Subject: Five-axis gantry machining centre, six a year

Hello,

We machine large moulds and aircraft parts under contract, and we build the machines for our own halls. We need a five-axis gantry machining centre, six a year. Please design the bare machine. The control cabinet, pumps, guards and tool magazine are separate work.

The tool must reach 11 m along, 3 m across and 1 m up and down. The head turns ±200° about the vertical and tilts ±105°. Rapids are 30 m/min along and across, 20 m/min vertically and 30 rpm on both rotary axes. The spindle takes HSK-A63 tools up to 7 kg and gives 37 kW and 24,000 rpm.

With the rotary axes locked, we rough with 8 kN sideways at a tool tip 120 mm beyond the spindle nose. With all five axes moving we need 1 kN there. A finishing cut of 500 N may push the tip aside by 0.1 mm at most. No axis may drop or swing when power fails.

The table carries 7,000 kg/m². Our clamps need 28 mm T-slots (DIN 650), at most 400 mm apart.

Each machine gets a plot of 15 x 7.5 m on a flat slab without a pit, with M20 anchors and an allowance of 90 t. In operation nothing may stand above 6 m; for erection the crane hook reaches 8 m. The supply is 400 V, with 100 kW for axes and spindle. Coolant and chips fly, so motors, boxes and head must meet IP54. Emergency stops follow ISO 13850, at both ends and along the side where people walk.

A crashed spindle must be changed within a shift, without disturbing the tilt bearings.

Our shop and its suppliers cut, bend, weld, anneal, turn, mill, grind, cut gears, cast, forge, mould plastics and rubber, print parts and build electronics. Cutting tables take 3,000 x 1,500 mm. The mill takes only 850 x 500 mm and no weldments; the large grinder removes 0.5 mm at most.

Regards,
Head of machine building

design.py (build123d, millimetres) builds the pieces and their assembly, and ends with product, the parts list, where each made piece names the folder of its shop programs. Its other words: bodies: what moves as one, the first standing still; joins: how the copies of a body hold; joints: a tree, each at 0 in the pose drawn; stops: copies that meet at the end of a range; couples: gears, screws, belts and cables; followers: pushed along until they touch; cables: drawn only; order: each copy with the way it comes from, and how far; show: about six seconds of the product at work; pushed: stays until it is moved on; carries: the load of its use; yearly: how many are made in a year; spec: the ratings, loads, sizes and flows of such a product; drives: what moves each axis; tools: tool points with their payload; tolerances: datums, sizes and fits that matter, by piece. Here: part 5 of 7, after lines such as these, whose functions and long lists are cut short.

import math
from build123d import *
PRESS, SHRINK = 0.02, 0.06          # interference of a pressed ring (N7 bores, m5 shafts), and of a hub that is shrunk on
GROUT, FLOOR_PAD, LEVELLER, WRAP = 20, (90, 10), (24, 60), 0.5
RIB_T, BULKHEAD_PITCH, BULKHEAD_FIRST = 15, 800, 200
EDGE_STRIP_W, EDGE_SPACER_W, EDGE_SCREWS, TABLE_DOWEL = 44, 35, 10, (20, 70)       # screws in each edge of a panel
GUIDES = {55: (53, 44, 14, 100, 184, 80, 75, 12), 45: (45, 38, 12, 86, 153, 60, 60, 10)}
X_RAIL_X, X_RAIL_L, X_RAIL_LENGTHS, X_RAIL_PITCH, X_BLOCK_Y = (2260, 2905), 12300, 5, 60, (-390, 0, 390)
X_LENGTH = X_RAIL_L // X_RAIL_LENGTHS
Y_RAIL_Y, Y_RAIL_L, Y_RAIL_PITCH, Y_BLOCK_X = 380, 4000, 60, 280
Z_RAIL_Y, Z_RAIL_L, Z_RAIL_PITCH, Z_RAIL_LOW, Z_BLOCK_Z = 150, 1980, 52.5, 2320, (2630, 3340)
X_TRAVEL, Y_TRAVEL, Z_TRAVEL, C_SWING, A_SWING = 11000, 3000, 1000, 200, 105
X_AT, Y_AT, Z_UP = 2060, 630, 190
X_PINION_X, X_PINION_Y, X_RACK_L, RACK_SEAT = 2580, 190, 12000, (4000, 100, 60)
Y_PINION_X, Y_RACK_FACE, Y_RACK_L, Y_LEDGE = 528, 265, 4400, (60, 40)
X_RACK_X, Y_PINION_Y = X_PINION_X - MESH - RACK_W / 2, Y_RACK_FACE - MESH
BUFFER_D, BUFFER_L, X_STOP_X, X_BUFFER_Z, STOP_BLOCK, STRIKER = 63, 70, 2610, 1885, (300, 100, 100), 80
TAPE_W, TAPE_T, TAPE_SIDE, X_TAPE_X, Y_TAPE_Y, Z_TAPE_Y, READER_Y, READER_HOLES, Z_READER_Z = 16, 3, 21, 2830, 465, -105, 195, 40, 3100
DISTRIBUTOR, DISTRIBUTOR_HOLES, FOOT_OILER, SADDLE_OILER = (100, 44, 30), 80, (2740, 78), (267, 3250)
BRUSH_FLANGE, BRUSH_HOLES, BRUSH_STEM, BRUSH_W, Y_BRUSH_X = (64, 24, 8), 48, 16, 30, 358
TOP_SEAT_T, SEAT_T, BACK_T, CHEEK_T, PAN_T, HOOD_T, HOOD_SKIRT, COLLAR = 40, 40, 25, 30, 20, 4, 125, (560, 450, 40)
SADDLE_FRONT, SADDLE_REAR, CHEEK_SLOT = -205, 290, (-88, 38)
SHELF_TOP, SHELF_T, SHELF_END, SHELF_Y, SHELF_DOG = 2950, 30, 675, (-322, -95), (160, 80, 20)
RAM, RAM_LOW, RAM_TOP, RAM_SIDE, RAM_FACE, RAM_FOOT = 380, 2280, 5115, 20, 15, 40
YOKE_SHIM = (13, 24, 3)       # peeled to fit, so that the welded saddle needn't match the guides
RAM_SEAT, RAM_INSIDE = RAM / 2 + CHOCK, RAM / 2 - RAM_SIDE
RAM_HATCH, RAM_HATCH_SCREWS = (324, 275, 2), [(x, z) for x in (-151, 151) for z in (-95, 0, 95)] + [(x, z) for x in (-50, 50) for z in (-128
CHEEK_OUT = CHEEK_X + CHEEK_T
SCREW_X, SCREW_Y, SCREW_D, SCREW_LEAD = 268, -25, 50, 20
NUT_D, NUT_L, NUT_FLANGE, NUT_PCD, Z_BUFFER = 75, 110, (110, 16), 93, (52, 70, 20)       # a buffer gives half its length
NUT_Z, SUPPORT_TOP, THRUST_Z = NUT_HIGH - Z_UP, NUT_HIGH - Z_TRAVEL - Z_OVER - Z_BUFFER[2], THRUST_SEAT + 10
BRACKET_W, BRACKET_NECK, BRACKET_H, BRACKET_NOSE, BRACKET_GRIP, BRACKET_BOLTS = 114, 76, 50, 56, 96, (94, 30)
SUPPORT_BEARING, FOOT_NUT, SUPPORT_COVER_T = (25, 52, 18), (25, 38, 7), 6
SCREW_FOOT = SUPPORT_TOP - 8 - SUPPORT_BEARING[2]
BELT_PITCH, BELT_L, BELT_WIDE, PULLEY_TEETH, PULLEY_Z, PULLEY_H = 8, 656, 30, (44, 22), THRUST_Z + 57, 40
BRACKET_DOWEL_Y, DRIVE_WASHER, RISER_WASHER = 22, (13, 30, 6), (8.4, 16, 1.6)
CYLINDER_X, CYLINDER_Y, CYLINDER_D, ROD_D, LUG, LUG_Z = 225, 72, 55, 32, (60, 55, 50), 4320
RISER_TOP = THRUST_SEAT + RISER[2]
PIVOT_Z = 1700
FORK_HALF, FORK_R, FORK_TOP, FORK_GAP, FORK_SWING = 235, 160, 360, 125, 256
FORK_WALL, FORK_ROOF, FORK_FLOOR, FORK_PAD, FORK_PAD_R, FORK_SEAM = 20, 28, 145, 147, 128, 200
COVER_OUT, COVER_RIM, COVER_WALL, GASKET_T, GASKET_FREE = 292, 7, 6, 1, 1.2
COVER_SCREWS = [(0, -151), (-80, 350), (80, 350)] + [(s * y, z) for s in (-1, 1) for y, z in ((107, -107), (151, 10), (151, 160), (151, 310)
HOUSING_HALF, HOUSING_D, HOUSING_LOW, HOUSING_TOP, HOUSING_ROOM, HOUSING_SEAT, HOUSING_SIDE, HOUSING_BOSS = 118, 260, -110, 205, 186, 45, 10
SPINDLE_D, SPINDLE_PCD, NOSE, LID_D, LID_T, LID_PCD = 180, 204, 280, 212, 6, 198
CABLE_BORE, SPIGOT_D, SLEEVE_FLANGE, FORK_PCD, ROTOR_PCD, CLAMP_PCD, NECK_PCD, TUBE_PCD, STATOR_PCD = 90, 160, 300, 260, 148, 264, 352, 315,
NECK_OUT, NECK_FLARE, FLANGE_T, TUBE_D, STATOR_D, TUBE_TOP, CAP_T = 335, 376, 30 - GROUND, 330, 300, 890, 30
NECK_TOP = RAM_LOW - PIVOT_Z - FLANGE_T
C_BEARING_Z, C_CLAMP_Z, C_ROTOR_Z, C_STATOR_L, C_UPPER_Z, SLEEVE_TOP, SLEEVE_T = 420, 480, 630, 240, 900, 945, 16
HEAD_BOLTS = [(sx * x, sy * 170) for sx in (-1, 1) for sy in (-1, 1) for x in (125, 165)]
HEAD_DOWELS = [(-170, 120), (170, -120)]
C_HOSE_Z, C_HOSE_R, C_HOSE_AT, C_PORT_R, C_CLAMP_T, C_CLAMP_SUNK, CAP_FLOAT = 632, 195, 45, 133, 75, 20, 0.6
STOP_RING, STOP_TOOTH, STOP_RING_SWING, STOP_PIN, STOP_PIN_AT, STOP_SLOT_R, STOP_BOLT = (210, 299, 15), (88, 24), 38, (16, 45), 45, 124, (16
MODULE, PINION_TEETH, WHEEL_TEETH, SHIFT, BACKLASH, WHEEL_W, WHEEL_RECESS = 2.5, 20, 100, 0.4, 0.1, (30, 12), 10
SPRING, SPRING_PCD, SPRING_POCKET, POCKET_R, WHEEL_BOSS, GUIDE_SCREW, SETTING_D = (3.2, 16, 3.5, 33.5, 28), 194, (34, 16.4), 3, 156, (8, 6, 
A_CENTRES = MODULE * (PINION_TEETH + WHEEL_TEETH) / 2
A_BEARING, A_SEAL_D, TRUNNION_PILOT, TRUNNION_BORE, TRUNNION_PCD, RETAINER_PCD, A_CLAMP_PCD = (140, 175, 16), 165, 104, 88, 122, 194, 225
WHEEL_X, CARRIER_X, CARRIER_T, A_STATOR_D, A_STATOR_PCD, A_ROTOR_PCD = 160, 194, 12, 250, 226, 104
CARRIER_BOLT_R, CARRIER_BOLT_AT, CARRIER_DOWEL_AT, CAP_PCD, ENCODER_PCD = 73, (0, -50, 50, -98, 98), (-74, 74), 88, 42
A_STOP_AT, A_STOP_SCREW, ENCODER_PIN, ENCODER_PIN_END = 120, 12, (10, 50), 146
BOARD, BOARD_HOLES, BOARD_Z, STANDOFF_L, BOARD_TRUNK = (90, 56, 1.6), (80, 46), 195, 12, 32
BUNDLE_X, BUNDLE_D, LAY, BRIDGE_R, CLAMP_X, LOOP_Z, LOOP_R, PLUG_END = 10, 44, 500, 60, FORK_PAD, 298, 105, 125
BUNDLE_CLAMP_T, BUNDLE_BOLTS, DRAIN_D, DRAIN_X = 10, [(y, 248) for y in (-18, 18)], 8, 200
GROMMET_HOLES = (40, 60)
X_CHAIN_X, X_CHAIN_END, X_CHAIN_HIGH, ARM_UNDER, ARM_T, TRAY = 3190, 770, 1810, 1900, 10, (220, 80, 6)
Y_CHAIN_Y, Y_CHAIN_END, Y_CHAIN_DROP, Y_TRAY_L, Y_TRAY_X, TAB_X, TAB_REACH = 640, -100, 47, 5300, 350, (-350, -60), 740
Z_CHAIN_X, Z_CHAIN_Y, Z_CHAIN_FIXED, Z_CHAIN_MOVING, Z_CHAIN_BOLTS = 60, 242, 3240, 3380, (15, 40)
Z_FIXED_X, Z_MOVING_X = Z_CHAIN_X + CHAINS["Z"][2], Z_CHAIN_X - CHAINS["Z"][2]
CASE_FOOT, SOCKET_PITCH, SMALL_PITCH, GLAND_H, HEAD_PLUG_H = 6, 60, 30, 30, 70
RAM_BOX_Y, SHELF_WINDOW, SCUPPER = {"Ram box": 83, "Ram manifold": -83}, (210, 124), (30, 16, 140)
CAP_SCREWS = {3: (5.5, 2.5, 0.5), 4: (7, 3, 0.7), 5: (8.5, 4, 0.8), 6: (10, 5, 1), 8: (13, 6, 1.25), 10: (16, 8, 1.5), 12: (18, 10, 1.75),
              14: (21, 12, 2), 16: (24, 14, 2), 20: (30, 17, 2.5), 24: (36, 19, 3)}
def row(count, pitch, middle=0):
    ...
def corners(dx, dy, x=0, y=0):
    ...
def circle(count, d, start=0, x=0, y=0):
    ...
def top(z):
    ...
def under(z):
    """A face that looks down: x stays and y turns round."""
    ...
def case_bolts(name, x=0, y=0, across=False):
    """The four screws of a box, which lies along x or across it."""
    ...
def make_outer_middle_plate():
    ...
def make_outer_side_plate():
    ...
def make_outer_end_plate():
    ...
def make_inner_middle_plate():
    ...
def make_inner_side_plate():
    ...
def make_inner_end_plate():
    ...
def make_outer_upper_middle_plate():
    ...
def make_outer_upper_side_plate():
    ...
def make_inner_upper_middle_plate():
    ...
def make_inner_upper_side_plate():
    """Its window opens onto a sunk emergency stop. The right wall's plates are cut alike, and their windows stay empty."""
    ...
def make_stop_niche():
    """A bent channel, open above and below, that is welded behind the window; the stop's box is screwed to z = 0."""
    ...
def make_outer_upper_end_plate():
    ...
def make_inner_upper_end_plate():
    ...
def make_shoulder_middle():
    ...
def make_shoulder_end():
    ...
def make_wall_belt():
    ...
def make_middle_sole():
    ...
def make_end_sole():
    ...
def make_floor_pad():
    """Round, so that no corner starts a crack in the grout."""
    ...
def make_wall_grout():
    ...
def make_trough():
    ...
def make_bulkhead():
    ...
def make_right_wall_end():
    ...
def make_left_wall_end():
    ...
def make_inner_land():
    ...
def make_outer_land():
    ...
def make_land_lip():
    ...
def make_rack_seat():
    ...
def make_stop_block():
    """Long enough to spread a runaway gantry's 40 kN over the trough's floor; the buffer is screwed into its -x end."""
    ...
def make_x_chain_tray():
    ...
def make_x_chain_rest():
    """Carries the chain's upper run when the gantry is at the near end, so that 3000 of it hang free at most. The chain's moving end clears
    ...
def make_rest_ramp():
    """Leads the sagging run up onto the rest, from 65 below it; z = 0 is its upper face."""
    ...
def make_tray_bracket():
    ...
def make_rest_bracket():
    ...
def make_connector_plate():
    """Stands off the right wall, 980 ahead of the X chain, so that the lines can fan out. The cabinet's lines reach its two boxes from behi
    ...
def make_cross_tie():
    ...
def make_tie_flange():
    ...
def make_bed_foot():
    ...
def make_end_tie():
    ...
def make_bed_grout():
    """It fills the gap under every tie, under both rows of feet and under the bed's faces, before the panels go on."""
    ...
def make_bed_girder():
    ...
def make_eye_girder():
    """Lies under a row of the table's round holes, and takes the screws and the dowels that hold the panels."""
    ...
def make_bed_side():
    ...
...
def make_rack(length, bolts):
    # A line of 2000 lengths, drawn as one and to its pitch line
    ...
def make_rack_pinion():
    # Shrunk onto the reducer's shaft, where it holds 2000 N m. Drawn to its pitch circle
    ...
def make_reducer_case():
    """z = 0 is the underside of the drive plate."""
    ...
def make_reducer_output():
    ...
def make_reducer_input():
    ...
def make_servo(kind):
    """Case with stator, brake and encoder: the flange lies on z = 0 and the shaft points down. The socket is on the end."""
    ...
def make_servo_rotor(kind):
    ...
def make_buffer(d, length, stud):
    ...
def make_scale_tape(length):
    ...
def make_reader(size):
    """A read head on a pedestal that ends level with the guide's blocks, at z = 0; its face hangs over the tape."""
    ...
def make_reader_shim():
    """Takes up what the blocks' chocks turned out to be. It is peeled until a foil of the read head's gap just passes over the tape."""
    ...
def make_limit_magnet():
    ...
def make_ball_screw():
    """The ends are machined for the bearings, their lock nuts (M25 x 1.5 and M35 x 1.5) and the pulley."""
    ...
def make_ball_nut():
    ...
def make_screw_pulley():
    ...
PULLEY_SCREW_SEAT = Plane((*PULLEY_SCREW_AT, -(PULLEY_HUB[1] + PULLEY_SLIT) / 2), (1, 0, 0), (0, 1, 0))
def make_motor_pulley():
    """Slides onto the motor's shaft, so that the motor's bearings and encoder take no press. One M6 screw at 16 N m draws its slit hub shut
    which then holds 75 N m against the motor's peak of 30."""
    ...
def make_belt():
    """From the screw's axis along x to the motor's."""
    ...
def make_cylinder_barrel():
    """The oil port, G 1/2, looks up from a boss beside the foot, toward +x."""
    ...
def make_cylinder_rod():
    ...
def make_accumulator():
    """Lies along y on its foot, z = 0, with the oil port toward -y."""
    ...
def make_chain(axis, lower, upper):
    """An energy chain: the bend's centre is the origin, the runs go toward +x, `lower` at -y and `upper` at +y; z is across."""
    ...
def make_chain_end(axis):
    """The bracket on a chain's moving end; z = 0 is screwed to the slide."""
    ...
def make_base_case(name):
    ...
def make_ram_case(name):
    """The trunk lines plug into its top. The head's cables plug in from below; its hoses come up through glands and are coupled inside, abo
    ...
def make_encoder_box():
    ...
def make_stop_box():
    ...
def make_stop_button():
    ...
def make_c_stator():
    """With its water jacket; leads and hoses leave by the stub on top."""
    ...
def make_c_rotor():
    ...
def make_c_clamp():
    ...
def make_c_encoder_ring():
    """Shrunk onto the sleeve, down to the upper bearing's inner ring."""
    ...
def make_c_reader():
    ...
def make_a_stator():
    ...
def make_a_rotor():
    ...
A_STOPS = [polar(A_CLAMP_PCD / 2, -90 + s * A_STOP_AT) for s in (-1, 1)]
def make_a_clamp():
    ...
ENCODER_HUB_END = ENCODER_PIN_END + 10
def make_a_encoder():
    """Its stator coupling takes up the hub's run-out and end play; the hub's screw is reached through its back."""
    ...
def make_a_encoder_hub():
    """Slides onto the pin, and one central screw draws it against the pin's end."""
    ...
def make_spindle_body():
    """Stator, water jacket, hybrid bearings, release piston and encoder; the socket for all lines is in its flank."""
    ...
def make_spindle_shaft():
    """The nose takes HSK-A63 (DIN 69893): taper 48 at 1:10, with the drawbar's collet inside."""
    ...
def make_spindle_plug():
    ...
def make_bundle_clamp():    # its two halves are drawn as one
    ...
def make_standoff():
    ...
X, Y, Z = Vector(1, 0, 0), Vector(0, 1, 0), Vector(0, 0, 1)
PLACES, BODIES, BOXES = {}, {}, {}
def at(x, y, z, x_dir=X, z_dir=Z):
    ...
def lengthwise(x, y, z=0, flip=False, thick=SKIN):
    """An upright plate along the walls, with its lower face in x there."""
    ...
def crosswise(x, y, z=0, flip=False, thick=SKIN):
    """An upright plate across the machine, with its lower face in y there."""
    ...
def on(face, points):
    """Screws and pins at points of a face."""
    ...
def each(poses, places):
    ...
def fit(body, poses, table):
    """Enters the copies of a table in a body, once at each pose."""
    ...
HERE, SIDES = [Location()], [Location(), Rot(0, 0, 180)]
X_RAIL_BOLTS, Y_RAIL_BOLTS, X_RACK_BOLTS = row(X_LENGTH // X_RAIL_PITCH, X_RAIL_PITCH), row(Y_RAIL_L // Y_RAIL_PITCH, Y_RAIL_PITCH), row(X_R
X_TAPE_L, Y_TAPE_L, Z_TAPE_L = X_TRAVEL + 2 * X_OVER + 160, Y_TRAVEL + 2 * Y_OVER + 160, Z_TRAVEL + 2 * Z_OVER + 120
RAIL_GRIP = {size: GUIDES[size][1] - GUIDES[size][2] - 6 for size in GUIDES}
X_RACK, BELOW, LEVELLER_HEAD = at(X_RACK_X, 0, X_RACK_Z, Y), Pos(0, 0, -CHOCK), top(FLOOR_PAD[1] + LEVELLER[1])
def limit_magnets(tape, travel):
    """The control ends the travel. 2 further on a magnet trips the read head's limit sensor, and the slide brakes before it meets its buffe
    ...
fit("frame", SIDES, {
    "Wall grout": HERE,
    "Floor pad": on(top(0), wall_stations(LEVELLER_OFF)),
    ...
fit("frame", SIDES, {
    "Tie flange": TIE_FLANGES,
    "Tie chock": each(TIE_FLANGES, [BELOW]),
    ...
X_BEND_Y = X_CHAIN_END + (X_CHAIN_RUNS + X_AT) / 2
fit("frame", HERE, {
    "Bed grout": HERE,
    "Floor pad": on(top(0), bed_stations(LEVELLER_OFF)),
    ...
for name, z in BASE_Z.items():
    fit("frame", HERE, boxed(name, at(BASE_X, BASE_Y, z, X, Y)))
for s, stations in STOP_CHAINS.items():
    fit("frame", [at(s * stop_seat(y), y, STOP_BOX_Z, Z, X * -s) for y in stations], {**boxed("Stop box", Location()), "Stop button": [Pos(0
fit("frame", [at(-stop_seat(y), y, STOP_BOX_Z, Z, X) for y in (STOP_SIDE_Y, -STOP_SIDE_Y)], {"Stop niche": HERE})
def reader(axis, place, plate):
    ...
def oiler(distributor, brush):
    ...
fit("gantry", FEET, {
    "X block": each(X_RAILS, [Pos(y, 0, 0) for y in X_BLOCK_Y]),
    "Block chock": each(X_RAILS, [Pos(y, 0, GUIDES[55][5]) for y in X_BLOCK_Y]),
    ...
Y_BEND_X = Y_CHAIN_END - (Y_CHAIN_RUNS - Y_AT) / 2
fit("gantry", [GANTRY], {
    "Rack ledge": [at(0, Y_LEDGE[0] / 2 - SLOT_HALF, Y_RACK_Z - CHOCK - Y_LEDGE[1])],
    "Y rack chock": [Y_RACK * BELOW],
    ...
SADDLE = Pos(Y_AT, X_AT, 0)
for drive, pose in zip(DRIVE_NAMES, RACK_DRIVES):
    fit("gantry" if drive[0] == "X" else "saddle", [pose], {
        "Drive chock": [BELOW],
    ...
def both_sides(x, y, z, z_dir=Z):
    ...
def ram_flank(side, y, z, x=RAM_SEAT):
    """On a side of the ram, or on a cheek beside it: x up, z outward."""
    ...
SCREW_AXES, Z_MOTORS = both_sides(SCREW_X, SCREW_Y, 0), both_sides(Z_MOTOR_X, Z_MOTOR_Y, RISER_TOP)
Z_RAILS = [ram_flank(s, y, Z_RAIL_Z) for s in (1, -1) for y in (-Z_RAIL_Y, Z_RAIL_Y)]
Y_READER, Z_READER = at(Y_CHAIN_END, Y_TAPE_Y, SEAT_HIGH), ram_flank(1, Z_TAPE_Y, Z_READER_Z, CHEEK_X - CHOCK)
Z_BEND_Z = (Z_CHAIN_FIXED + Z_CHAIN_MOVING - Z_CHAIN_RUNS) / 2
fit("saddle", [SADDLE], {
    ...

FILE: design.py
    "Z chain screw": [at(Z_FIXED_X, SADDLE_REAR + BACK_T, Z_CHAIN_FIXED - z, X, Y) for z in Z_CHAIN_BOLTS],
})
fit("saddle", [SADDLE], reader("Z", Z_READER, CHEEK_T))
for s in (1, -1):
    fit("saddle", [SADDLE], oiler(ram_flank(s, *SADDLE_OILER, CHEEK_OUT), at(s * Y_BRUSH_X, -Y_PINION_Y, SHELF_TOP - SHELF_T, Y)))
for k in (0, 1):
    fit(f"Z{k + 1} screw", [SADDLE * SCREW_AXES[k]], {"Ball screw": HERE, "Thrust bearing inner": [Pos(0, 0, THRUST_Z)], "Screw lock nut": [Pos(0, 0, THRUST_Z + 34)],
                                                      "Support bearing inner": [Pos(0, 0, SCREW_FOOT)], "Foot lock nut": [Pos(0, 0, SCREW_FOOT - FOOT_NUT[2])],
                                                      "Screw pulley": [Pos(0, 0, PULLEY_Z)]})
    fit(f"Z{k + 1} rotor", [SADDLE * Z_MOTORS[k]], {"Z motor rotor": [under(0).location], "Motor pulley": [Pos(0, 0, PULLEY_Z - RISER_TOP)],
                                                    "Pulley screw": [Pos(0, 0, PULLEY_Z - RISER_TOP) * PULLEY_SCREW_SEAT.location]})

BRACKET_Z = NUT_Z + NUT_FLANGE[1]
RAM_BOX_Z, HATCH_PLACE, SQUEEZED = SHELF_Z + GASKET_T, at(0, -RAM / 2 - GASKET_T, RAM_LIGHT_Z[-1], X, -Y), Pos(0, 0, -(GASKET_T + GASKET_FREE) / 2)
Z_TAPE = at(RAM_SEAT, Z_TAPE_Y, Z_READER_Z + Z_TRAVEL / 2 - Z_UP, -Z, X)
fit("ram", [SADDLE], {
    "Ram foot": [at(0, 0, RAM_LOW)],
    "Ram side": [lengthwise(x, 0, RAM_WALL_LOW) for x in (RAM_INSIDE, -RAM / 2)],
    "Ram front": [crosswise(0, -RAM / 2, RAM_WALL_LOW, thick=RAM_FACE)],
    "Ram back": [crosswise(0, RAM_DEPTH / 2, RAM_WALL_LOW, True)],
    "Ram rib": [at(0, 0, z) for z in RAM_RIB_Z[:-1]],
    "Box shelf": [at(0, 0, RAM_RIB_Z[-1])],
    "Ram cap": [at(0, 0, RAM_TOP - RIB_T)],
    "Ram hatch": [HATCH_PLACE],
    "Hatch gasket": [HATCH_PLACE * SQUEEZED],
    "Hatch screw": on(HATCH_PLACE * Pos(0, 0, RAM_HATCH[2]), RAM_HATCH_SCREWS),
    "Rod lug": both_sides((RAM + LUG[0]) / 2, CYLINDER_Y, LUG_Z),
    "Z scale chock": [Z_RAILS[0] * BELOW],
    "Z rail chock": each(Z_RAILS[1:], [BELOW]),
    "Z rail": Z_RAILS,
    "Z rail screw": each(Z_RAILS, [Pos(z, 0, RAIL_GRIP[45]) for z in Z_RAIL_BOLTS]),
    "Z scale": [Z_TAPE],
    "Z limit magnet": limit_magnets(Z_TAPE, Z_TRAVEL),
    "Bracket chock": [ram_flank(s, SCREW_Y, BRACKET_Z + BRACKET_H / 2, RAM / 2) for s in (1, -1)],
    "Nut bracket": each(SCREW_AXES, [Pos(0, 0, BRACKET_Z)]),
    "Bracket screw": each(SCREW_AXES, on(Plane.YZ.offset(RAM_SEAT + BRACKET_GRIP - SCREW_X), corners(*BRACKET_BOLTS, 0, BRACKET_Z + BRACKET_H / 2))),
    "Bracket dowel": each(SCREW_AXES, on(Plane.YZ.offset(RAM_INSIDE - SCREW_X), [(y, BRACKET_Z + BRACKET_H / 2) for y in row(2, 2 * BRACKET_DOWEL_Y)])),
    "Ball nut": each(SCREW_AXES, [Pos(0, 0, NUT_Z)]),
    "Ball nut screw": each(SCREW_AXES, on(under(NUT_Z), nut_bolts())),
    "Cylinder rod": both_sides(CYLINDER_X, CYLINDER_Y, 0),
    "Z chain end": [at(Z_MOVING_X, RAM / 2, Z_CHAIN_MOVING - 25, -Z, -Y)],
    "Ram chain screw": [at(Z_MOVING_X, RAM_DEPTH / 2, Z_CHAIN_MOVING - z, X, -Y) for z in Z_CHAIN_BOLTS],
})
for name, y in RAM_BOX_Y.items():
    fit("ram", [SADDLE * Pos(0, y, RAM_BOX_Z)], {name: HERE, "Shelf gasket": [SQUEEZED], "Shelf screw": on(top(CASE_FOOT), case_bolts(name))})

HEAD = SADDLE * Pos(0, 0, PIVOT_Z)
LEFT, RIGHT = arm_face(-1, 0).location, arm_face(1, 0).location

A_MOTOR, CAP_TOP = LEFT * Pos(0, A_CENTRES, 0), TUBE_TOP + CAP_T


def board_on(face):
    return {"Standoff": on(face, corners(*BOARD_HOLES)), "Sensor board": [face * Pos(0, 0, STANDOFF_L)],
            "Board screw": on(face * Pos(0, 0, STANDOFF_L + BOARD[2]), corners(*BOARD_HOLES))}


RAM_BOARD, FORK_BOARD = at(-108, 0, CAP_TOP, Y), RIGHT * Pos(0, BOARD_Z, FORK_PAD)
fit("ram", [HEAD], {
    "C neck": HERE, "C retainer": HERE, "C clamp": HERE, "Head flange": HERE, "C tube": HERE, "C stator": HERE, "C cap": HERE, "C reader": HERE,
    "C seal": [Pos(0, 0, FORK_TOP + 33)],
    "C bearing outer": [Pos(0, 0, C_BEARING_Z)],
    "C upper bearing outer": [Pos(0, 0, C_UPPER_Z)],
    "C clamp screw": on(top(C_CLAMP_TOP - C_CLAMP_SUNK), CLAMP_BOLTS),
    "Shoulder screw": on(top(C_CLAMP_TOP), STOP_BOLTS),
    "Neck screw": on(top(FLANGE_TOP - 9), circle(12, NECK_PCD, 15)),
    "Tube screw": on(under(NECK_TOP + 7), circle(12, TUBE_PCD)),
    "C cap screw": on(top(CAP_TOP), circle(12, TUBE_PCD)),
    "C cap dowel": on(top(TUBE_TOP - 14), CAP_DOWELS),
    "C stator screw": on(top(CAP_TOP), circle(8, STATOR_PCD, 22.5)),
    "C reader screw": on(top(CAP_TOP + 20), C_READER),
    "Head screw": on(under(NECK_TOP), HEAD_BOLTS),
    "Head dowel": on(top(FLANGE_TOP - 22), HEAD_DOWELS),
    **board_on(RAM_BOARD),
})
fit("stop ring", [HEAD], {"C stop ring": [Pos(0, 0, C_CLAMP_TOP)]})
fit("fork", [HEAD], {
    "Fork": HERE, "C sleeve": HERE, "C rotor": HERE,
    "Stop pin": [STOP_PIN_SEAT.location],
    "Fork screw": on(top(FORK_TOP + SLEEVE_T), circle(8, FORK_PCD, 22.5)),
    "C bearing inner": [Pos(0, 0, C_BEARING_Z)],
    "C lock nut": [Pos(0, 0, C_LEDGE)],
    "C rotor screw": on(top(C_ROTOR_Z + 20), circle(12, ROTOR_PCD)),
    "C upper bearing inner": [Pos(0, 0, C_UPPER_Z)],
    "C encoder ring": HERE,
    "Sealing plug": each([LEFT, RIGHT], on(top(FORK_GAP), FIXTURE_HOLES)),
    "A seal": each([LEFT, RIGHT], [Pos(0, 0, FORK_GAP)]),
    "A bearing outer": each([LEFT, RIGHT], [Pos(0, 0, A_SEAT_X)]),
    "A retainer": [LEFT, RIGHT],
    "Retainer screw": each([LEFT, RIGHT], on(top(A_RING_X + RETAINER_T - 5), circle(8, RETAINER_PCD, 22.5))),
    "Clamp seat": [RIGHT], "A clamp": [RIGHT],
    "A clamp screw": on(RIGHT * Pos(0, 0, A_CLAMP_X + A_CLAMP_T - 9), circle(12, A_CLAMP_PCD, 15)),
    "Stop screw": on(RIGHT * Pos(0, 0, A_CLAMP_X + A_CLAMP_T), A_STOPS),
    "Motor carrier": [LEFT], "A stator": [A_MOTOR], "A encoder": [LEFT],
    "Carrier screw": on(LEFT * Pos(0, 0, CARRIER_TOP), [round_motor(CARRIER_BOLT_R, a) for a in CARRIER_BOLT_AT]),
    "Carrier dowel": on(LEFT * Pos(0, 0, CARRIER_X - 14), [round_motor(CARRIER_BOLT_R, a) for a in CARRIER_DOWEL_AT]),
    "A stator screw": on(A_MOTOR * under(CARRIER_X + 5.5).location, circle(8, A_STATOR_PCD, 22.5)),
    "A encoder screw": on(LEFT * Pos(0, 0, CARRIER_TOP), circle(3, ENCODER_PCD, -90)),
    "Pinion bearing outer": on(A_MOTOR, [(0, 0, PINION_SEAT_X + k * PINION_BEARING[2]) for k in (0, 1)]),
    "Bearing cap": [A_MOTOR * Pos(0, 0, CARRIER_HUB)],
    "Bearing cap screw": on(A_MOTOR * Pos(0, 0, CARRIER_HUB + 6), circle(4, CAP_PCD, 45)),
    "Cover gasket": each([LEFT, RIGHT], [Pos(0, 0, FORK_HALF + (GASKET_T - GASKET_FREE) / 2)]),
    "Arm cover": each([LEFT, RIGHT], [Pos(0, 0, FORK_HALF + GASKET_T)]),
    "Cover screw": each([LEFT, RIGHT], on(top(FORK_HALF + GASKET_T + COVER_RIM - 1), COVER_SCREWS)),
    **board_on(FORK_BOARD),
    "Bundle clamp": [RIGHT * Pos(0, 0, CLAMP_X)],
    "Bundle clamp screw": on(RIGHT * Pos(0, 0, CLAMP_X + BUNDLE_CLAMP_T), BUNDLE_BOLTS),
    "Drain plug": [Pos(x, 0, 1 - FORK_R) for x in row(2, 2 * DRAIN_X)],
})
PINION = A_MOTOR * Rot(0, 0, 180 / PINION_TEETH + PINION_TURN)
fit("A rotor", [HEAD * PINION], {
    "A pinion": HERE, "Rotor hub": HERE, "A rotor": HERE,
    "Pinion bearing inner": [Pos(0, 0, PINION_SEAT_X + k * PINION_BEARING[2]) for k in (0, 1)],
    "Shrink disc": [Pos(0, 0, HUB_STEP)],
    "Hub washer": [Pos(0, 0, HUB_END)],
    "Hub screw": [Pos(0, 0, HUB_END + HUB_WASHER[2])],
    "A rotor screw": on(top(ROTOR_FLANGE_X + 10), circle(6, A_ROTOR_PCD, 30)),
})
fit("tilt", [HEAD], {
    "Spindle housing": HERE, "Spindle body": HERE, "Spindle plug": [RIGHT],
    "Spindle screw": on(under(-135), circle(8, SPINDLE_PCD, 22.5)),
    "Housing lid": [Pos(0, 0, HOUSING_TOP)],
    "Lid screw": on(top(HOUSING_TOP + LID_T), circle(4, LID_PCD, 45)),
    "Seal ring": [LEFT, RIGHT], "Trunnion": [LEFT, RIGHT],
    "A bearing inner": each([LEFT, RIGHT], [Pos(0, 0, A_SEAT_X)]),
    "Bearing spacer": each([LEFT, RIGHT], [Pos(0, 0, A_RING_X)]),
    "Inner wheel": [LEFT], "Outer wheel": [LEFT * Rot(0, 0, WHEEL_TURN)],
    "Wheel spring": [LEFT * Rot(0, 0, degrees) * at(SPRING_PCD / 2, -SPRING[4] / 2, WHEEL_JOINT, X, Y) for degrees in SPRING_AT],
    "Guide screw": on(LEFT * Pos(0, 0, WHEEL_JOINT), GUIDES_AT),
    "Wheel screw": on(LEFT * Pos(0, 0, WHEEL_OUT - WHEEL_RECESS), circle(12, TRUNNION_PCD, 15)),
    "Encoder pin": [LEFT * Pos(0, 0, ENCODER_PIN_END - ENCODER_PIN[1])], "A encoder hub": [LEFT], "Encoder hub screw": [LEFT * Pos(0, 0, ENCODER_HUB_END)],
    "Clamp drum": [RIGHT], "Stop finger": [RIGHT * Pos(0, 0, DRUM_END)],
    "Drum screw": on(RIGHT * Pos(0, 0, DRUM_END - DRUM_SUNK), circle(12, TRUNNION_PCD, 15)),
    "Finger screw": on(RIGHT * Pos(0, 0, DRUM_END + FINGER_T), circle(6, FINGER_PCD)),
    "Plug tube": [RIGHT],
    "Plug screw": on(RIGHT * Pos(0, 0, PLUG_END + PLUG_FLOOR), circle(4, PLUG_PCD, 45)),
    "Plug tube screw": on(RIGHT * Pos(0, 0, DRUM_END + PLUG_FLANGE[1]), circle(4, PLUG_TUBE_PCD)),
})
fit("spindle", [HEAD], {"Spindle shaft": HERE})


def copies(part, name):
    """The part at each of its places. Each copy's box is kept, to find the seams that are welded."""
    box = part.bounding_box()
    ends = [Pos(x, y, z) for x in (box.min.X, box.max.X) for y in (box.min.Y, box.max.Y) for z in (box.min.Z, box.max.Z)]
    for k, place in enumerate(PLACES[name], 1):
        BOXES[f"{name}-{k}"] = [(min(axis), max(axis)) for axis in zip(*[(place * end).position for end in ends])]
    return [place * part for place in PLACES[name]]


SCREWS = {
    "X rail screw": (14, 55), "Y rail screw": (14, 55), "Z rail screw": (12, 45), "X rack screw": (8, 55), "Y rack screw": (8, 55), "Tie screw": (20, 45), "Table screw": (16, 70),
    "Edge screw": (16, 70), "Box screw": (6, 20), "Small box screw": (5, 16), "Shelf screw": (6, 16),
    "X block screw": (12, 90), "Upper block screw": (12, 65), "Lower block screw": (12, 100), "Z block screw": (10, 55), "Distributor screw": (6, 50), "Brush screw": (6, 20),
    "X reader screw": (8, 55), "Y reader screw": (8, 65), "Z reader screw": (8, 55), "Foot bolt": (20, 65), "Roof screw": (8, 20),
    "Tray screw": (6, 12), "Chain arm screw": (6, 25), "Y chain screw": (6, 50), "Z chain screw": (6, 35), "Ram chain screw": (5, 20), "Hatch screw": (5, 12),
    "Drive plate screw": (12, 50), "Reducer screw": (10, 35), "Feed motor screw": (12, 35), "Yoke screw": (12, 70), "Pan screw": (8, 35),
    "Hood screw": (6, 16), "Collar screw": (6, 16), "Thrust screw": (8, 80), "Support screw": (6, 30), "Riser screw": (8, 80), "Z motor screw": (8, 25), "Pulley screw": (6, 20),
    "Cylinder screw": (10, 35), "Accumulator screw": (10, 35), "Bracket screw": (10, 120), "Ball nut screw": (10, 35),
    "C clamp screw": (10, 110), "Neck screw": (8, 35), "Tube screw": (6, 30), "C cap screw": (6, 40), "C stator screw": (8, 50), "C reader screw": (4, 30),
    "Head screw": (12, 50), "Board screw": (3, 8), "Fork screw": (12, 40), "C rotor screw": (8, 35), "Retainer screw": (5, 16), "A clamp screw": (8, 65),
    "Carrier screw": (8, 30), "A stator screw": (5, 20), "A encoder screw": (4, 20), "Encoder hub screw": (6, 20), "Bearing cap screw": (5, 16), "Cover screw": (5, 16),
    "Stop screw": (A_STOP_SCREW, 20), "Hub screw": (8, 20), "A rotor screw": (6, 16), "Spindle screw": (10, 45), "Lid screw": (5, 16), "Wheel screw": (10, 80), "Drum screw": (10, 90),
    "Finger screw": (8, 25), "Plug screw": (4, 16), "Plug tube screw": (4, 12), "Bundle clamp screw": (5, 20),
}
DOWELS = {"Table dowel": TABLE_DOWEL, "Foot dowel": (16, 60), "Bracket dowel": (16, 45), "Head dowel": (10, 40), "Carrier dowel": (8, 24), "C cap dowel": (8, 40), "Stop pin": STOP_PIN}
CHAIN_RUNS = {"X": (X_BEND_Y - X_CHAIN_END, X_BEND_Y - X_AT - X_CHAIN_END), "Y": (Y_CHAIN_END - Y_BEND_X, Y_AT + Y_CHAIN_END - Y_BEND_X),
              "Z": (Z_CHAIN_MOVING - Z_BEND_Z, Z_CHAIN_FIXED - Z_BEND_Z)}
THRUST_BEARING, A_SEAL, SCREW_NUT = (35, 72, 34), (150, A_SEAL_D, 6), (35, 54, 22)


def screws(name):
    return copies(make_cap_screw(*SCREWS[name]), name)


def dowels(name):
    return copies(make_dowel(*DOWELS[name]), name)


if __name__ == "__main__":
    assembly = Compound(children=[
        *copies(make_middle_sole(), "Middle sole"),  # Middle sole
        *copies(make_end_sole(), "End sole"),  # End sole
        *copies(make_bulkhead(), "Bulkhead"),  # Bulkhead
        *copies(make_outer_middle_plate(), "Outer middle plate"),  # Outer middle plate
        *copies(make_outer_side_plate(), "Outer side plate"),  # Outer side plate
        *copies(make_outer_end_plate(), "Outer end plate"),  # Outer end plate
        *copies(make_inner_middle_plate(), "Inner middle plate"),  # Inner middle plate
        *copies(make_inner_side_plate(), "Inner side plate"),  # Inner side plate
        *copies(make_inner_end_plate(), "Inner end plate"),  # Inner end plate
        *copies(make_outer_upper_middle_plate(), "Outer upper middle plate"),  # Outer upper middle plate
        *copies(make_outer_upper_side_plate(), "Outer upper side plate"),  # Outer upper side plate
        *copies(make_outer_upper_end_plate(), "Outer upper end plate"),  # Outer upper end plate
        *copies(make_inner_upper_middle_plate(), "Inner upper middle plate"),  # Inner upper middle plate
        *copies(make_inner_upper_side_plate(), "Inner upper side plate"),  # Inner upper side plate
        *copies(make_inner_upper_end_plate(), "Inner upper end plate"),  # Inner upper end plate
        *copies(make_shoulder_middle(), "Shoulder middle"),  # Shoulder middle
        *copies(make_shoulder_end(), "Shoulder end"),  # Shoulder end
        *copies(make_wall_belt(), "Wall belt"),  # Wall belt
        *copies(make_trough(), "Trough"),  # Trough
        *copies(make_inner_land(), "Inner land"),  # Inner land
        *copies(make_outer_land(), "Outer land"),  # Outer land
        *copies(make_land_lip(), "Land lip"),  # Land lip
        *copies(make_right_wall_end(), "Right wall end"),  # Right wall end
        *copies(make_left_wall_end(), "Left wall end"),  # Left wall end
        *copies(make_rack_seat(), "Rack seat"),  # Rack seat
        *copies(make_stop_block(), "Stop block"),  # Stop block
        *copies(make_buffer(BUFFER_D, BUFFER_L, 12), "Buffer"),  # Buffer
        *copies(make_levelling_screw(), "Levelling screw"),  # Levelling screw
        *copies(make_floor_pad(), "Floor pad"),  # Floor pad
        *copies(make_wall_grout(), "Wall grout"),  # Wall grout
        *copies(make_bed_grout(), "Bed grout"),  # Bed grout
        *copies(make_rail_chock(55, X_LENGTH, X_RAIL_BOLTS), "Inner rail chock"),  # Inner rail chock
        *copies(make_rail_chock(55, X_LENGTH, X_RAIL_BOLTS, X_RAIL_X[1] - X_TAPE_X), "Outer rail chock"),  # Outer rail chock
        *copies(make_rack_chock(X_RACK_L, X_RACK_BOLTS), "X rack chock"),  # X rack chock
        *copies(make_rail(55, X_LENGTH, X_RAIL_BOLTS), "X rail"),  # X rail
        *screws("X rail screw"),  # X rail screw
        *copies(make_rack(X_RACK_L, X_RACK_BOLTS), "X rack"),  # X rack
        *screws("X rack screw"),  # X rack screw
        *copies(make_scale_tape(X_TAPE_L), "X scale"),  # X scale
        *copies(make_limit_magnet(), "X limit magnet"),  # X limit magnet
        *copies(make_cross_tie(), "Cross tie"),  # Cross tie
        *copies(make_end_tie(), "End tie"),  # End tie
        *copies(make_tie_flange(), "Tie flange"),  # Tie flange
        *copies(make_tie_chock(), "Tie chock"),  # Tie chock
        *screws("Tie screw"),  # Tie screw
        *copies(make_bed_foot(), "Bed foot"),  # Bed foot
        *copies(make_levelling_screw(), "Bed levelling screw"),  # Bed levelling screw
        *copies(make_bed_girder(), "Bed girder"),  # Bed girder
        *copies(make_eye_girder(), "Eye girder"),  # Eye girder
        *copies(make_girder_chock(), "Girder chock"),  # Girder chock
        *copies(make_eye_chock(), "Eye chock"),  # Eye chock
        *copies(make_bed_side(), "Bed side"),  # Bed side
        *copies(make_right_bed_face(), "Right bed face"),  # Right bed face
        *copies(make_left_bed_face(), "Left bed face"),  # Left bed face
        *copies(make_bed_cap(), "Bed cap"),  # Bed cap
        *copies(make_deck_plate(), "Deck plate"),  # Deck plate
        *copies(make_middle_deck_plate(), "Middle deck plate"),  # Middle deck plate
        *copies(make_slot_spacer(), "Slot spacer"),  # Slot spacer
        *copies(make_eye_spacer(), "Eye spacer"),  # Eye spacer
        *copies(make_edge_spacer(), "Edge spacer"),  # Edge spacer
        *copies(make_table_strip(), "Table strip"),  # Table strip
        *copies(make_eye_strip(), "Eye strip"),  # Eye strip
        *copies(make_edge_strip(), "Edge strip"),  # Edge strip
        *screws("Table screw"),  # Table screw
        *screws("Edge screw"),  # Edge screw
        *dowels("Table dowel"),  # Table dowel
        *copies(make_tray_bracket(), "Tray bracket"),  # Tray bracket
        *copies(make_x_chain_tray(), "X chain tray"),  # X chain tray
        *copies(make_rest_bracket(), "Rest bracket"),  # Rest bracket
        *copies(make_x_chain_rest(), "X chain rest"),  # X chain rest
        *copies(make_rest_ramp(), "Rest ramp"),  # Rest ramp
        *copies(make_connector_plate(), "Connector plate"),  # Connector plate
        *copies(make_stop_niche(), "Stop niche"),  # Stop niche
        *copies(make_base_case("Base box"), "Base box"),  # Base box
        *copies(make_base_case("Base manifold"), "Base manifold"),  # Base manifold
        *screws("Box screw"),  # Box screw
        *copies(make_stop_box(), "Stop box"),  # Stop box
        *screws("Small box screw"),  # Small box screw
        *copies(make_stop_button(), "Stop button"),  # Stop button
        *copies(make_chain("X", *CHAIN_RUNS["X"]), "X chain"),  # X chain
        *screws("Tray screw"),  # Tray screw
        *copies(make_block(55), "X block"),  # X block
        *copies(make_inner_pad(), "Inner pad"),  # Inner pad
        *copies(make_outer_pad(), "Outer pad"),  # Outer pad
        *copies(make_foot_floor(), "Foot floor"),  # Foot floor
        *copies(make_foot_face(), "Foot face"),  # Foot face
        *copies(make_foot_side(), "Foot side"),  # Foot side
        *copies(make_foot_top(), "Foot top"),  # Foot top
        *copies(make_foot_chock(), "Foot chock"),  # Foot chock
        *copies(make_striker(), "Striker"),  # Striker
        *copies(make_block_chock(), "Block chock"),  # Block chock
        *screws("X block screw"),  # X block screw
        *copies(make_grommet(GROMMET_HOLES[0]), "Grommet"),  # Grommet
        *copies(make_reader(55), "X reader"),  # X reader
        *copies(make_reader_shim(), "Reader shim"),  # Reader shim
        *screws("X reader screw"),  # X reader screw
        *copies(make_distributor(), "Distributor"),  # Distributor
        *screws("Distributor screw"),  # Distributor screw
        *copies(make_oil_brush(), "Oil brush"),  # Oil brush
        *screws("Brush screw"),  # Brush screw
        *dowels("Foot dowel"),  # Foot dowel
        *screws("Foot bolt"),  # Foot bolt
        *copies(make_beam_sole(), "Beam sole"),  # Beam sole
        *copies(make_slot_end(), "Slot end"),  # Slot end
        *copies(make_beam_end(), "Beam end"),  # Beam end
        *copies(make_beam_roof(), "Beam roof"),  # Beam roof
        *copies(make_roof_lid(), "Roof lid"),  # Roof lid
        *screws("Roof screw"),  # Roof screw
        *copies(make_beam_web(), "Beam web"),  # Beam web
        *copies(make_slot_web(), "Slot web"),  # Slot web
        *copies(make_chord(), "Chord"),  # Chord
        *copies(make_girder_rib(), "Girder rib"),  # Girder rib
        *copies(make_rack_ledge(), "Rack ledge"),  # Rack ledge
        *copies(make_rack_chock(Y_RACK_L, Y_RACK_BOLTS), "Y rack chock"),  # Y rack chock
        *copies(make_y_chain_tray(), "Y chain tray"),  # Y chain tray
        *copies(make_chain_arm(), "Chain arm"),  # Chain arm
        *copies(make_chain_end("X"), "X chain end"),  # X chain end
        *screws("Chain arm screw"),  # Chain arm screw
        *copies(make_cable_riser(), "Cable riser"),  # Cable riser
        *copies(make_encoder_box(), "Encoder box"),  # Encoder box
        *copies(make_rail_chock(55, Y_RAIL_L, Y_RAIL_BOLTS), "Y rail chock"),  # Y rail chock
        *copies(make_rail_chock(55, Y_RAIL_L, Y_RAIL_BOLTS, Y_TAPE_Y - Y_RAIL_Y), "Y scale chock"),  # Y scale chock
        *copies(make_rail(55, Y_RAIL_L, Y_RAIL_BOLTS), "Y rail"),  # Y rail
        *screws("Y rail screw"),  # Y rail screw
        *copies(make_rack(Y_RACK_L, Y_RACK_BOLTS), "Y rack"),  # Y rack
        *screws("Y rack screw"),  # Y rack screw
        *copies(make_scale_tape(Y_TAPE_L), "Y scale"),  # Y scale
        *copies(make_limit_magnet(), "Y limit magnet"),  # Y limit magnet
        *copies(make_chain("Y", *CHAIN_RUNS["Y"]), "Y chain"),  # Y chain
        *copies(make_drive_plate(), "Drive plate"),  # Drive plate
        *copies(make_drive_chock(), "Drive chock"),  # Drive chock
        *copies(make_ring(*DRIVE_WASHER), "Drive washer"),  # Drive washer
        *screws("Drive plate screw"),  # Drive plate screw
        *copies(make_reducer_case(), "Reducer case"),  # Reducer case
        *screws("Reducer screw"),  # Reducer screw
        *copies(make_servo("feed"), "Feed motor"),  # Feed motor
        *screws("Feed motor screw"),  # Feed motor screw
        *copies(make_rack_pinion(), "X pinion"),  # X pinion
        *copies(make_reducer_output(), "Reducer output"),  # Reducer output
        *copies(make_reducer_input(), "Reducer input"),  # Reducer input
        *copies(make_servo_rotor("feed"), "Feed motor rotor"),  # Feed motor rotor
        *copies(make_rack_pinion(), "Y pinion"),  # Y pinion
        *copies(make_block(55), "Y block"),  # Y block
        *copies(make_saddle_front(), "Saddle front"),  # Saddle front
        *copies(make_saddle_back(), "Saddle back"),  # Saddle back
        *copies(make_front_cheek(), "Front cheek"),  # Front cheek
        *copies(make_rear_cheek(), "Rear cheek"),  # Rear cheek
        *copies(make_top_seat(), "Top seat"),  # Top seat
        *copies(make_front_gable(), "Front gable"),  # Front gable
        *copies(make_rear_gable(), "Rear gable"),  # Rear gable
        *copies(make_drive_shelf(), "Drive shelf"),  # Drive shelf
        *copies(make_shelf_gusset(), "Shelf gusset"),  # Shelf gusset
        *copies(make_shelf_dog(), "Shelf dog"),  # Shelf dog
        *copies(make_bottom_seat(), "Bottom seat"),  # Bottom seat
        *copies(make_yoke_pad(), "Yoke pad"),  # Yoke pad
        *copies(make_yoke_gable(), "Yoke gable"),  # Yoke gable
        *copies(make_yoke_skirt(), "Yoke skirt"),  # Yoke skirt
        *copies(make_saddle_pan(), "Saddle pan"),  # Saddle pan
        *copies(make_saddle_hood(), "Saddle hood"),  # Saddle hood
        *copies(make_ram_collar(), "Ram collar"),  # Ram collar
        *screws("Upper block screw"),  # Upper block screw
        *screws("Lower block screw"),  # Lower block screw
        *copies(make_ring(*YOKE_SHIM, 0.2), "Yoke shim"),  # Yoke shim
        *screws("Yoke screw"),  # Yoke screw
        *screws("Pan screw"),  # Pan screw
        *screws("Hood screw"),  # Hood screw
        *screws("Collar screw"),  # Collar screw
        *copies(make_block(45), "Z block"),  # Z block
        *copies(make_z_block_chock(), "Z block chock"),  # Z block chock
        *screws("Z block screw"),  # Z block screw
        *copies(make_thrust_housing(), "Thrust housing"),  # Thrust housing
        *copies(make_outer_ring(THRUST_BEARING), "Thrust bearing outer"),  # Thrust bearing outer
        *copies(make_thrust_cap(), "Thrust cap"),  # Thrust cap
        *screws("Thrust screw"),  # Thrust screw
        *copies(make_support_housing(), "Support housing"),  # Support housing
        *copies(make_support_cover(), "Support cover"),  # Support cover
        *copies(make_outer_ring(SUPPORT_BEARING), "Support bearing outer"),  # Support bearing outer
        *screws("Support screw"),  # Support screw
        *copies(make_ring(*Z_BUFFER), "Lower Z buffer"),  # Lower Z buffer
        *copies(make_ring(*Z_BUFFER), "Upper Z buffer"),  # Upper Z buffer
        *copies(make_motor_riser(), "Motor riser"),  # Motor riser
        *copies(make_z_motor_plate(), "Z motor plate"),  # Z motor plate
        *copies(make_ring(*RISER_WASHER, 0.2), "Riser washer"),  # Riser washer
        *screws("Riser screw"),  # Riser screw
        *copies(make_servo("Z"), "Z motor"),  # Z motor
        *screws("Z motor screw"),  # Z motor screw
        *copies(make_belt(), "Z belt"),  # Z belt
        *copies(make_cylinder_barrel(), "Cylinder barrel"),  # Cylinder barrel
        *screws("Cylinder screw"),  # Cylinder screw
        *copies(make_accumulator(), "Accumulator"),  # Accumulator
        *screws("Accumulator screw"),  # Accumulator screw
        *copies(make_grommet(GROMMET_HOLES[1]), "Wide grommet"),  # Wide grommet
        *copies(make_reader(55), "Y reader"),  # Y reader
        *screws("Y reader screw"),  # Y reader screw
        *copies(make_reader(45), "Z reader"),  # Z reader
        *screws("Z reader screw"),  # Z reader screw
        *copies(make_chain_end("Y"), "Y chain end"),  # Y chain end
        *screws("Y chain screw"),  # Y chain screw
        *copies(make_chain("Z", *CHAIN_RUNS["Z"]), "Z chain"),  # Z chain
        *screws("Z chain screw"),  # Z chain screw
        *copies(make_ball_screw(), "Ball screw"),  # Ball screw
        *copies(make_inner_ring(THRUST_BEARING), "Thrust bearing inner"),  # Thrust bearing inner
        *copies(make_ring(*SCREW_NUT), "Screw lock nut"),  # Screw lock nut
        *copies(make_inner_ring(SUPPORT_BEARING), "Support bearing inner"),  # Support bearing inner
        *copies(make_ring(*FOOT_NUT), "Foot lock nut"),  # Foot lock nut
        *copies(make_screw_pulley(), "Screw pulley"),  # Screw pulley
        *copies(make_servo_rotor("Z"), "Z motor rotor"),  # Z motor rotor
        *copies(make_motor_pulley(), "Motor pulley"),  # Motor pulley
        *screws("Pulley screw"),  # Pulley screw
        *copies(make_ram_foot(), "Ram foot"),  # Ram foot
        *copies(make_ram_side(), "Ram side"),  # Ram side
        *copies(make_ram_front(), "Ram front"),  # Ram front
        *copies(make_ram_back(), "Ram back"),  # Ram back
        *copies(make_ram_rib(), "Ram rib"),  # Ram rib
        *copies(make_box_shelf(), "Box shelf"),  # Box shelf
        *copies(make_ram_cap(), "Ram cap"),  # Ram cap
        *copies(make_ram_hatch(), "Ram hatch"),  # Ram hatch

        *copies(make_hatch_gasket(), "Hatch gasket"),  # Hatch gasket
        *screws("Hatch screw"),  # Hatch screw
        *copies(make_rod_lug(), "Rod lug"),  # Rod lug
        *copies(make_rail_chock(45, Z_RAIL_L, Z_RAIL_BOLTS), "Z rail chock"),  # Z rail chock
        *copies(make_rail_chock(45, Z_RAIL_L, Z_RAIL_BOLTS, -Z_RAIL_Y - Z_TAPE_Y), "Z scale chock"),  # Z scale chock
        *copies(make_rail(45, Z_RAIL_L, Z_RAIL_BOLTS), "Z rail"),  # Z rail
        *screws("Z rail screw"),  # Z rail screw
        *copies(make_scale_tape(Z_TAPE_L), "Z scale"),  # Z scale
        *copies(make_limit_magnet(), "Z limit magnet"),  # Z limit magnet
        *copies(make_bracket_chock(), "Bracket chock"),  # Bracket chock
        *copies(make_nut_bracket(), "Nut bracket"),  # Nut bracket
        *screws("Bracket screw"),  # Bracket screw
        *dowels("Bracket dowel"),  # Bracket dowel
        *copies(make_ball_nut(), "Ball nut"),  # Ball nut
        *screws("Ball nut screw"),  # Ball nut screw
        *copies(make_cylinder_rod(), "Cylinder rod"),  # Cylinder rod
        *copies(make_shelf_gasket(), "Shelf gasket"),  # Shelf gasket
        *copies(make_ram_case("Ram box"), "Ram box"),  # Ram box
        *copies(make_ram_case("Ram manifold"), "Ram manifold"),  # Ram manifold
        *screws("Shelf screw"),  # Shelf screw
        *copies(make_chain_end("Z"), "Z chain end"),  # Z chain end
        *screws("Ram chain screw"),  # Ram chain screw
        *copies(make_c_neck(), "C neck"),  # C neck
        *copies(make_c_retainer(), "C retainer"),  # C retainer
        *copies(make_c_clamp(), "C clamp"),  # C clamp
        *copies(make_head_flange(), "Head flange"),  # Head flange
        *copies(make_c_tube(), "C tube"),  # C tube
        *copies(make_c_stator(), "C stator"),  # C stator
        *copies(make_c_cap(), "C cap"),  # C cap
        *copies(make_c_reader(), "C reader"),  # C reader
        *copies(make_seal(C_SEAL), "C seal"),  # C seal
        *copies(make_outer_ring(C_BEARING), "C bearing outer"),  # C bearing outer
        *copies(make_outer_ring(C_UPPER), "C upper bearing outer"),  # C upper bearing outer
        *screws("C clamp screw"),  # C clamp screw
        *copies(make_shoulder_screw(STOP_BOLT[0], *STOP_BOLT), "Shoulder screw"),  # Shoulder screw
        *copies(make_c_stop_ring(), "C stop ring"),  # C stop ring
        *dowels("Stop pin"),  # Stop pin
        *screws("Neck screw"),  # Neck screw
        *screws("Tube screw"),  # Tube screw
        *screws("C cap screw"),  # C cap screw
        *dowels("C cap dowel"),  # C cap dowel
        *screws("C stator screw"),  # C stator screw
        *screws("C reader screw"),  # C reader screw
        *screws("Head screw"),  # Head screw
        *dowels("Head dowel"),  # Head dowel
        *copies(make_standoff(), "Standoff"),  # Standoff
        *copies(make_sensor_board(), "Sensor board"),  # Sensor board
        *screws("Board screw"),  # Board screw
        *copies(make_fork(), "Fork"),  # Fork
        *copies(make_c_sleeve(), "C sleeve"),  # C sleeve
        *copies(make_c_rotor(), "C rotor"),  # C rotor
        *screws("Fork screw"),  # Fork screw
        *copies(make_inner_ring(C_BEARING), "C bearing inner"),  # C bearing inner
        *copies(make_ring(C_BEARING[0], *C_NUT), "C lock nut"),  # C lock nut
        *screws("C rotor screw"),  # C rotor screw
        *copies(make_inner_ring(C_UPPER), "C upper bearing inner"),  # C upper bearing inner
        *copies(make_c_encoder_ring(), "C encoder ring"),  # C encoder ring
        *copies(make_sealing_plug(), "Sealing plug"),  # Sealing plug
        *copies(make_seal(A_SEAL), "A seal"),  # A seal
        *copies(make_outer_ring(A_BEARING), "A bearing outer"),  # A bearing outer
        *copies(make_a_retainer(), "A retainer"),  # A retainer
        *screws("Retainer screw"),  # Retainer screw
        *copies(make_clamp_seat(), "Clamp seat"),  # Clamp seat
        *copies(make_a_clamp(), "A clamp"),  # A clamp
        *screws("A clamp screw"),  # A clamp screw
        *screws("Stop screw"),  # Stop screw
        *copies(make_motor_carrier(), "Motor carrier"),  # Motor carrier
        *copies(make_a_stator(), "A stator"),  # A stator
        *copies(make_a_encoder(), "A encoder"),  # A encoder
        *screws("Carrier screw"),  # Carrier screw
        *dowels("Carrier dowel"),  # Carrier dowel
        *screws("A stator screw"),  # A stator screw
        *screws("A encoder screw"),  # A encoder screw
        *copies(make_outer_ring(PINION_BEARING), "Pinion bearing outer"),  # Pinion bearing outer
        *copies(make_bearing_cap(), "Bearing cap"),  # Bearing cap
        *screws("Bearing cap screw"),  # Bearing cap screw
        *copies(make_cover_gasket(), "Cover gasket"),  # Cover gasket
        *copies(make_arm_cover(), "Arm cover"),  # Arm cover
        *screws("Cover screw"),  # Cover screw
        *copies(make_bundle_clamp(), "Bundle clamp"),  # Bundle clamp
        *screws("Bundle clamp screw"),  # Bundle clamp screw
        *copies(make_ring(3, DRAIN_D + 0.09, 12, 0.4), "Drain plug"),  # Drain plug
        *copies(make_a_pinion(), "A pinion"),  # A pinion
        *copies(make_rotor_hub(), "Rotor hub"),  # Rotor hub
        *copies(make_a_rotor(), "A rotor"),  # A rotor
        *copies(make_inner_ring(PINION_BEARING), "Pinion bearing inner"),  # Pinion bearing inner
        *copies(make_ring(*HUB_WASHER, 0.3), "Hub washer"),  # Hub washer
        *screws("Hub screw"),  # Hub screw
        *copies(make_ring(SHRINK_DISC[0] - PRESS, *SHRINK_DISC[1:]), "Shrink disc"),  # Shrink disc
        *screws("A rotor screw"),  # A rotor screw
        *copies(make_spindle_housing(), "Spindle housing"),  # Spindle housing
        *copies(make_spindle_body(), "Spindle body"),  # Spindle body
        *copies(make_spindle_plug(), "Spindle plug"),  # Spindle plug
        *screws("Spindle screw"),  # Spindle screw
        *copies(make_housing_lid(), "Housing lid"),  # Housing lid
        *screws("Lid screw"),  # Lid screw
        *copies(make_seal_ring(), "Seal ring"),  # Seal ring
        *copies(make_trunnion(), "Trunnion"),  # Trunnion
        *copies(make_inner_ring(A_BEARING), "A bearing inner"),  # A bearing inner
        *copies(make_bearing_spacer(), "Bearing spacer"),  # Bearing spacer
        *copies(make_inner_wheel(), "Inner wheel"),  # Inner wheel
        *copies(make_outer_wheel(), "Outer wheel"),  # Outer wheel
        *copies(make_wheel_spring(), "Wheel spring"),  # Wheel spring
        *copies(make_shoulder_screw(*GUIDE_SCREW), "Guide screw"),  # Guide screw
        *screws("Wheel screw"),  # Wheel screw
        *copies(make_pull_dowel(), "Encoder pin"),  # Encoder pin
        *copies(make_a_encoder_hub(), "A encoder hub"),  # A encoder hub
        *screws("Encoder hub screw"),  # Encoder hub screw
        *copies(make_clamp_drum(), "Clamp drum"),  # Clamp drum
        *copies(make_stop_finger(), "Stop finger"),  # Stop finger
        *screws("Drum screw"),  # Drum screw
        *screws("Finger screw"),  # Finger screw
        *copies(make_plug_tube(), "Plug tube"),  # Plug tube
        *screws("Plug screw"),  # Plug screw
        *screws("Plug tube screw"),  # Plug tube screw
        *copies(make_spindle_shaft(), "Spindle shaft"),  # Spindle shaft
    ])

# ---------------------------------------------------------------- the parts list

S235, C45, GEAR_STEEL = "mild steel S235", "steel C45", "case-hardening steel 16MnCr5"
LIGHT, DARK, BLACK, WHITE, SILVER = "#c6c7c8 paint", "#2e2f31 paint", "#161617 paint", "#e6e6e4 paint", "#b9babc paint"
LOWER_SKINS = ["Outer middle plate", "Outer side plate", "Outer end plate", "Inner middle plate", "Inner side plate", "Inner end plate"]
UPPER_SKINS = ["Outer upper middle plate", "Outer upper side plate", "Outer upper end plate", "Inner upper middle plate", "Inner upper side plate", "Inner upper end plate"]
WALL_SKINS, WALL_ENDS, SOLES, LANDS = LOWER_SKINS + UPPER_SKINS, ["Right wall end", "Left wall end"], ["Middle sole", "End sole"], ["Inner land", "Outer land"]
DECKS, SPACERS, STRIPS = ["Deck plate", "Middle deck plate"], ["Slot spacer", "Eye spacer", "Edge spacer"], ["Table strip", "Eye strip", "Edge strip"]
BED_FACES = ["Right bed face", "Left bed face"]
WALL_WELDMENT = WALL_SKINS + SOLES + LANDS + WALL_ENDS + ["Bulkhead", "Shoulder middle", "Shoulder end", "Wall belt", "Trough", "Land lip", "Rack seat", "Stop block",
                                                          "X chain tray", "Tray bracket", "X chain rest", "Rest bracket", "Rest ramp", "Connector plate", "Stop niche"]
BED_WELDMENT = BED_FACES + ["Cross tie", "End tie", "Tie flange", "Bed foot", "Bed girder", "Eye girder", "Bed side", "Bed cap"]
PANEL_WELDMENT = DECKS + SPACERS + STRIPS
FOOT_WELDMENT = ["Inner pad", "Outer pad", "Foot floor", "Foot face", "Foot side", "Foot top", "Striker", "Chain arm", "Cable riser"]
BEAM_WELDMENT = ["Beam sole", "Slot end", "Beam end", "Beam roof", "Beam web", "Slot web", "Chord", "Girder rib", "Rack ledge", "Y chain tray"]
SADDLE_WELDMENT = ["Saddle front", "Saddle back", "Front cheek", "Rear cheek", "Top seat", "Front gable", "Rear gable", "Drive shelf", "Shelf gusset", "Shelf dog"]
YOKE_WELDMENT = ["Bottom seat", "Yoke pad", "Yoke gable", "Yoke skirt"]
RAM_WELDMENT = ["Ram side", "Ram foot", "Ram front", "Ram back", "Ram rib", "Box shelf", "Ram cap", "Rod lug"]
WELDMENTS = [WALL_WELDMENT, BED_WELDMENT, PANEL_WELDMENT, FOOT_WELDMENT, BEAM_WELDMENT, SADDLE_WELDMENT, YOKE_WELDMENT, RAM_WELDMENT]
FRAME_DARK = WALL_ENDS + BED_FACES + DECKS + SPACERS + ["Bulkhead", "Stop block", "End tie", "Bed foot", "Bed girder", "Eye girder", "Bed cap"]
FRAME_LIGHT = [name for name in WALL_WELDMENT + BED_WELDMENT + PANEL_WELDMENT if name not in FRAME_DARK]

MADE = [
    (S235, LIGHT, FRAME_LIGHT + ["Striker"]),
    (S235, DARK, FRAME_DARK + ["Ram rib", "Box shelf"]),
    (S235, BLACK, [n for n in FOOT_WELDMENT if n != "Striker"] + BEAM_WELDMENT + SADDLE_WELDMENT + YOKE_WELDMENT + ["Roof lid", "Saddle pan", "Saddle hood", "Ram collar"]),
    (S235, WHITE, ["Ram side", "Ram foot", "Ram front", "Ram back", "Ram cap", "Rod lug", "Ram hatch"]),
    (S235, "blackened steel", ["Drive plate", "Motor riser", "Z motor plate", "Housing lid", "Bearing cap", "Stop finger", "C stop ring", "Floor pad"]),
    (C45, "blackened steel", ["Thrust housing", "Thrust cap", "Support housing", "Support cover", "Nut bracket", "C retainer", "C tube", "C cap", "A retainer", "Clamp seat"]),
    (C45, SILVER, ["C neck", "Head flange"]),
    ("alloy steel 42CrMo4", "steel", ["C sleeve", "Trunnion", "Seal ring", "Clamp drum", "Rotor hub"]),
    (C45, "steel", ["Bearing spacer"]),
    ("spring steel", "steel", ["Wheel spring"]),
    (GEAR_STEEL, "steel", ["Inner wheel", "Outer wheel", "A pinion"]),
    ("ductile iron", SILVER, ["Fork", "Spindle housing"]),
    ("aluminium A356", SILVER, ["Arm cover"]),
    ("aluminium 7075-T6", "aluminium", ["Motor carrier", "Plug tube"]),
    ("rubber NBR", "black rubber", ["Cover gasket", "Hatch gasket", "Shelf gasket"]),
    ("FR4", "green plastic", ["Sensor board"]),
]
PIECES = {name: {"folder": name.lower().replace(" ", "_"), "material": material, "finish": finish} for material, finish, names in MADE for name in names}
PIECES.update({name: {"bought": f"ISO4762 M{d}x{length}"} for name, (d, length) in SCREWS.items()})
# Cap screws are of class 12.9 and are tightened by torque. Those with a short grip are locked, and those that end in the open fork or under the box shelf are sealed.
for name in ("Hub screw", "Encoder hub screw", "Stop screw", "Brush screw", "Roof screw", "Hood screw", "Collar screw", "Hatch screw", "Accumulator screw", "Board screw", "A rotor screw", "Plug screw", "Plug tube screw", "Pulley screw"):
    PIECES[name]["bought"] += ", with thread lock"
for name in ("Fork screw", "A clamp screw", "Shelf screw"):
    PIECES[name]["bought"] += ", with thread sealant"
PIECES["Riser washer"] = {"bought": "ISO7089 M8"}
PIECES.update({name: {"bought": f"ISO2338 {d}x{length}"} for name, (d, length) in DOWELS.items()})
PIECES.update({name: {"bought": "ISO4017 M{}x{}".format(*LEVELLER)} for name in ("Levelling screw", "Bed levelling screw")})


def threads(d, points, start, end, face=Plane.XY, male=False, pitch=None):
    """Threads at points of a face of a bought part, between two heights above it."""
    return [{"male": male, "d": d, "pitch": pitch or CAP_SCREWS[d][2], "from": list(face.from_local_coords((*p, start))), "to": list(face.from_local_coords((*p, end)))} for p in points]


def buy(sold_as, finish, kilograms, material="steel", **threaded):
    """A bought part, or the parts of one unit. Threads are given by the piece's name, with _ for a space."""
    for name, kg in kilograms.items():
        PIECES[name] = {"bought": sold_as, "finish": finish, "material": material, "grams": round(1000 * kg, 1)}
        if name.replace(" ", "_") in threaded:
            PIECES[name]["threads"] = threaded[name.replace(" ", "_")]


def block_threads(size):
    _, _, _, _, _, height, span, screw = GUIDES[size]
    return threads(screw, corners(span, span), height, height - 22)


AXIS = [(0, 0)]
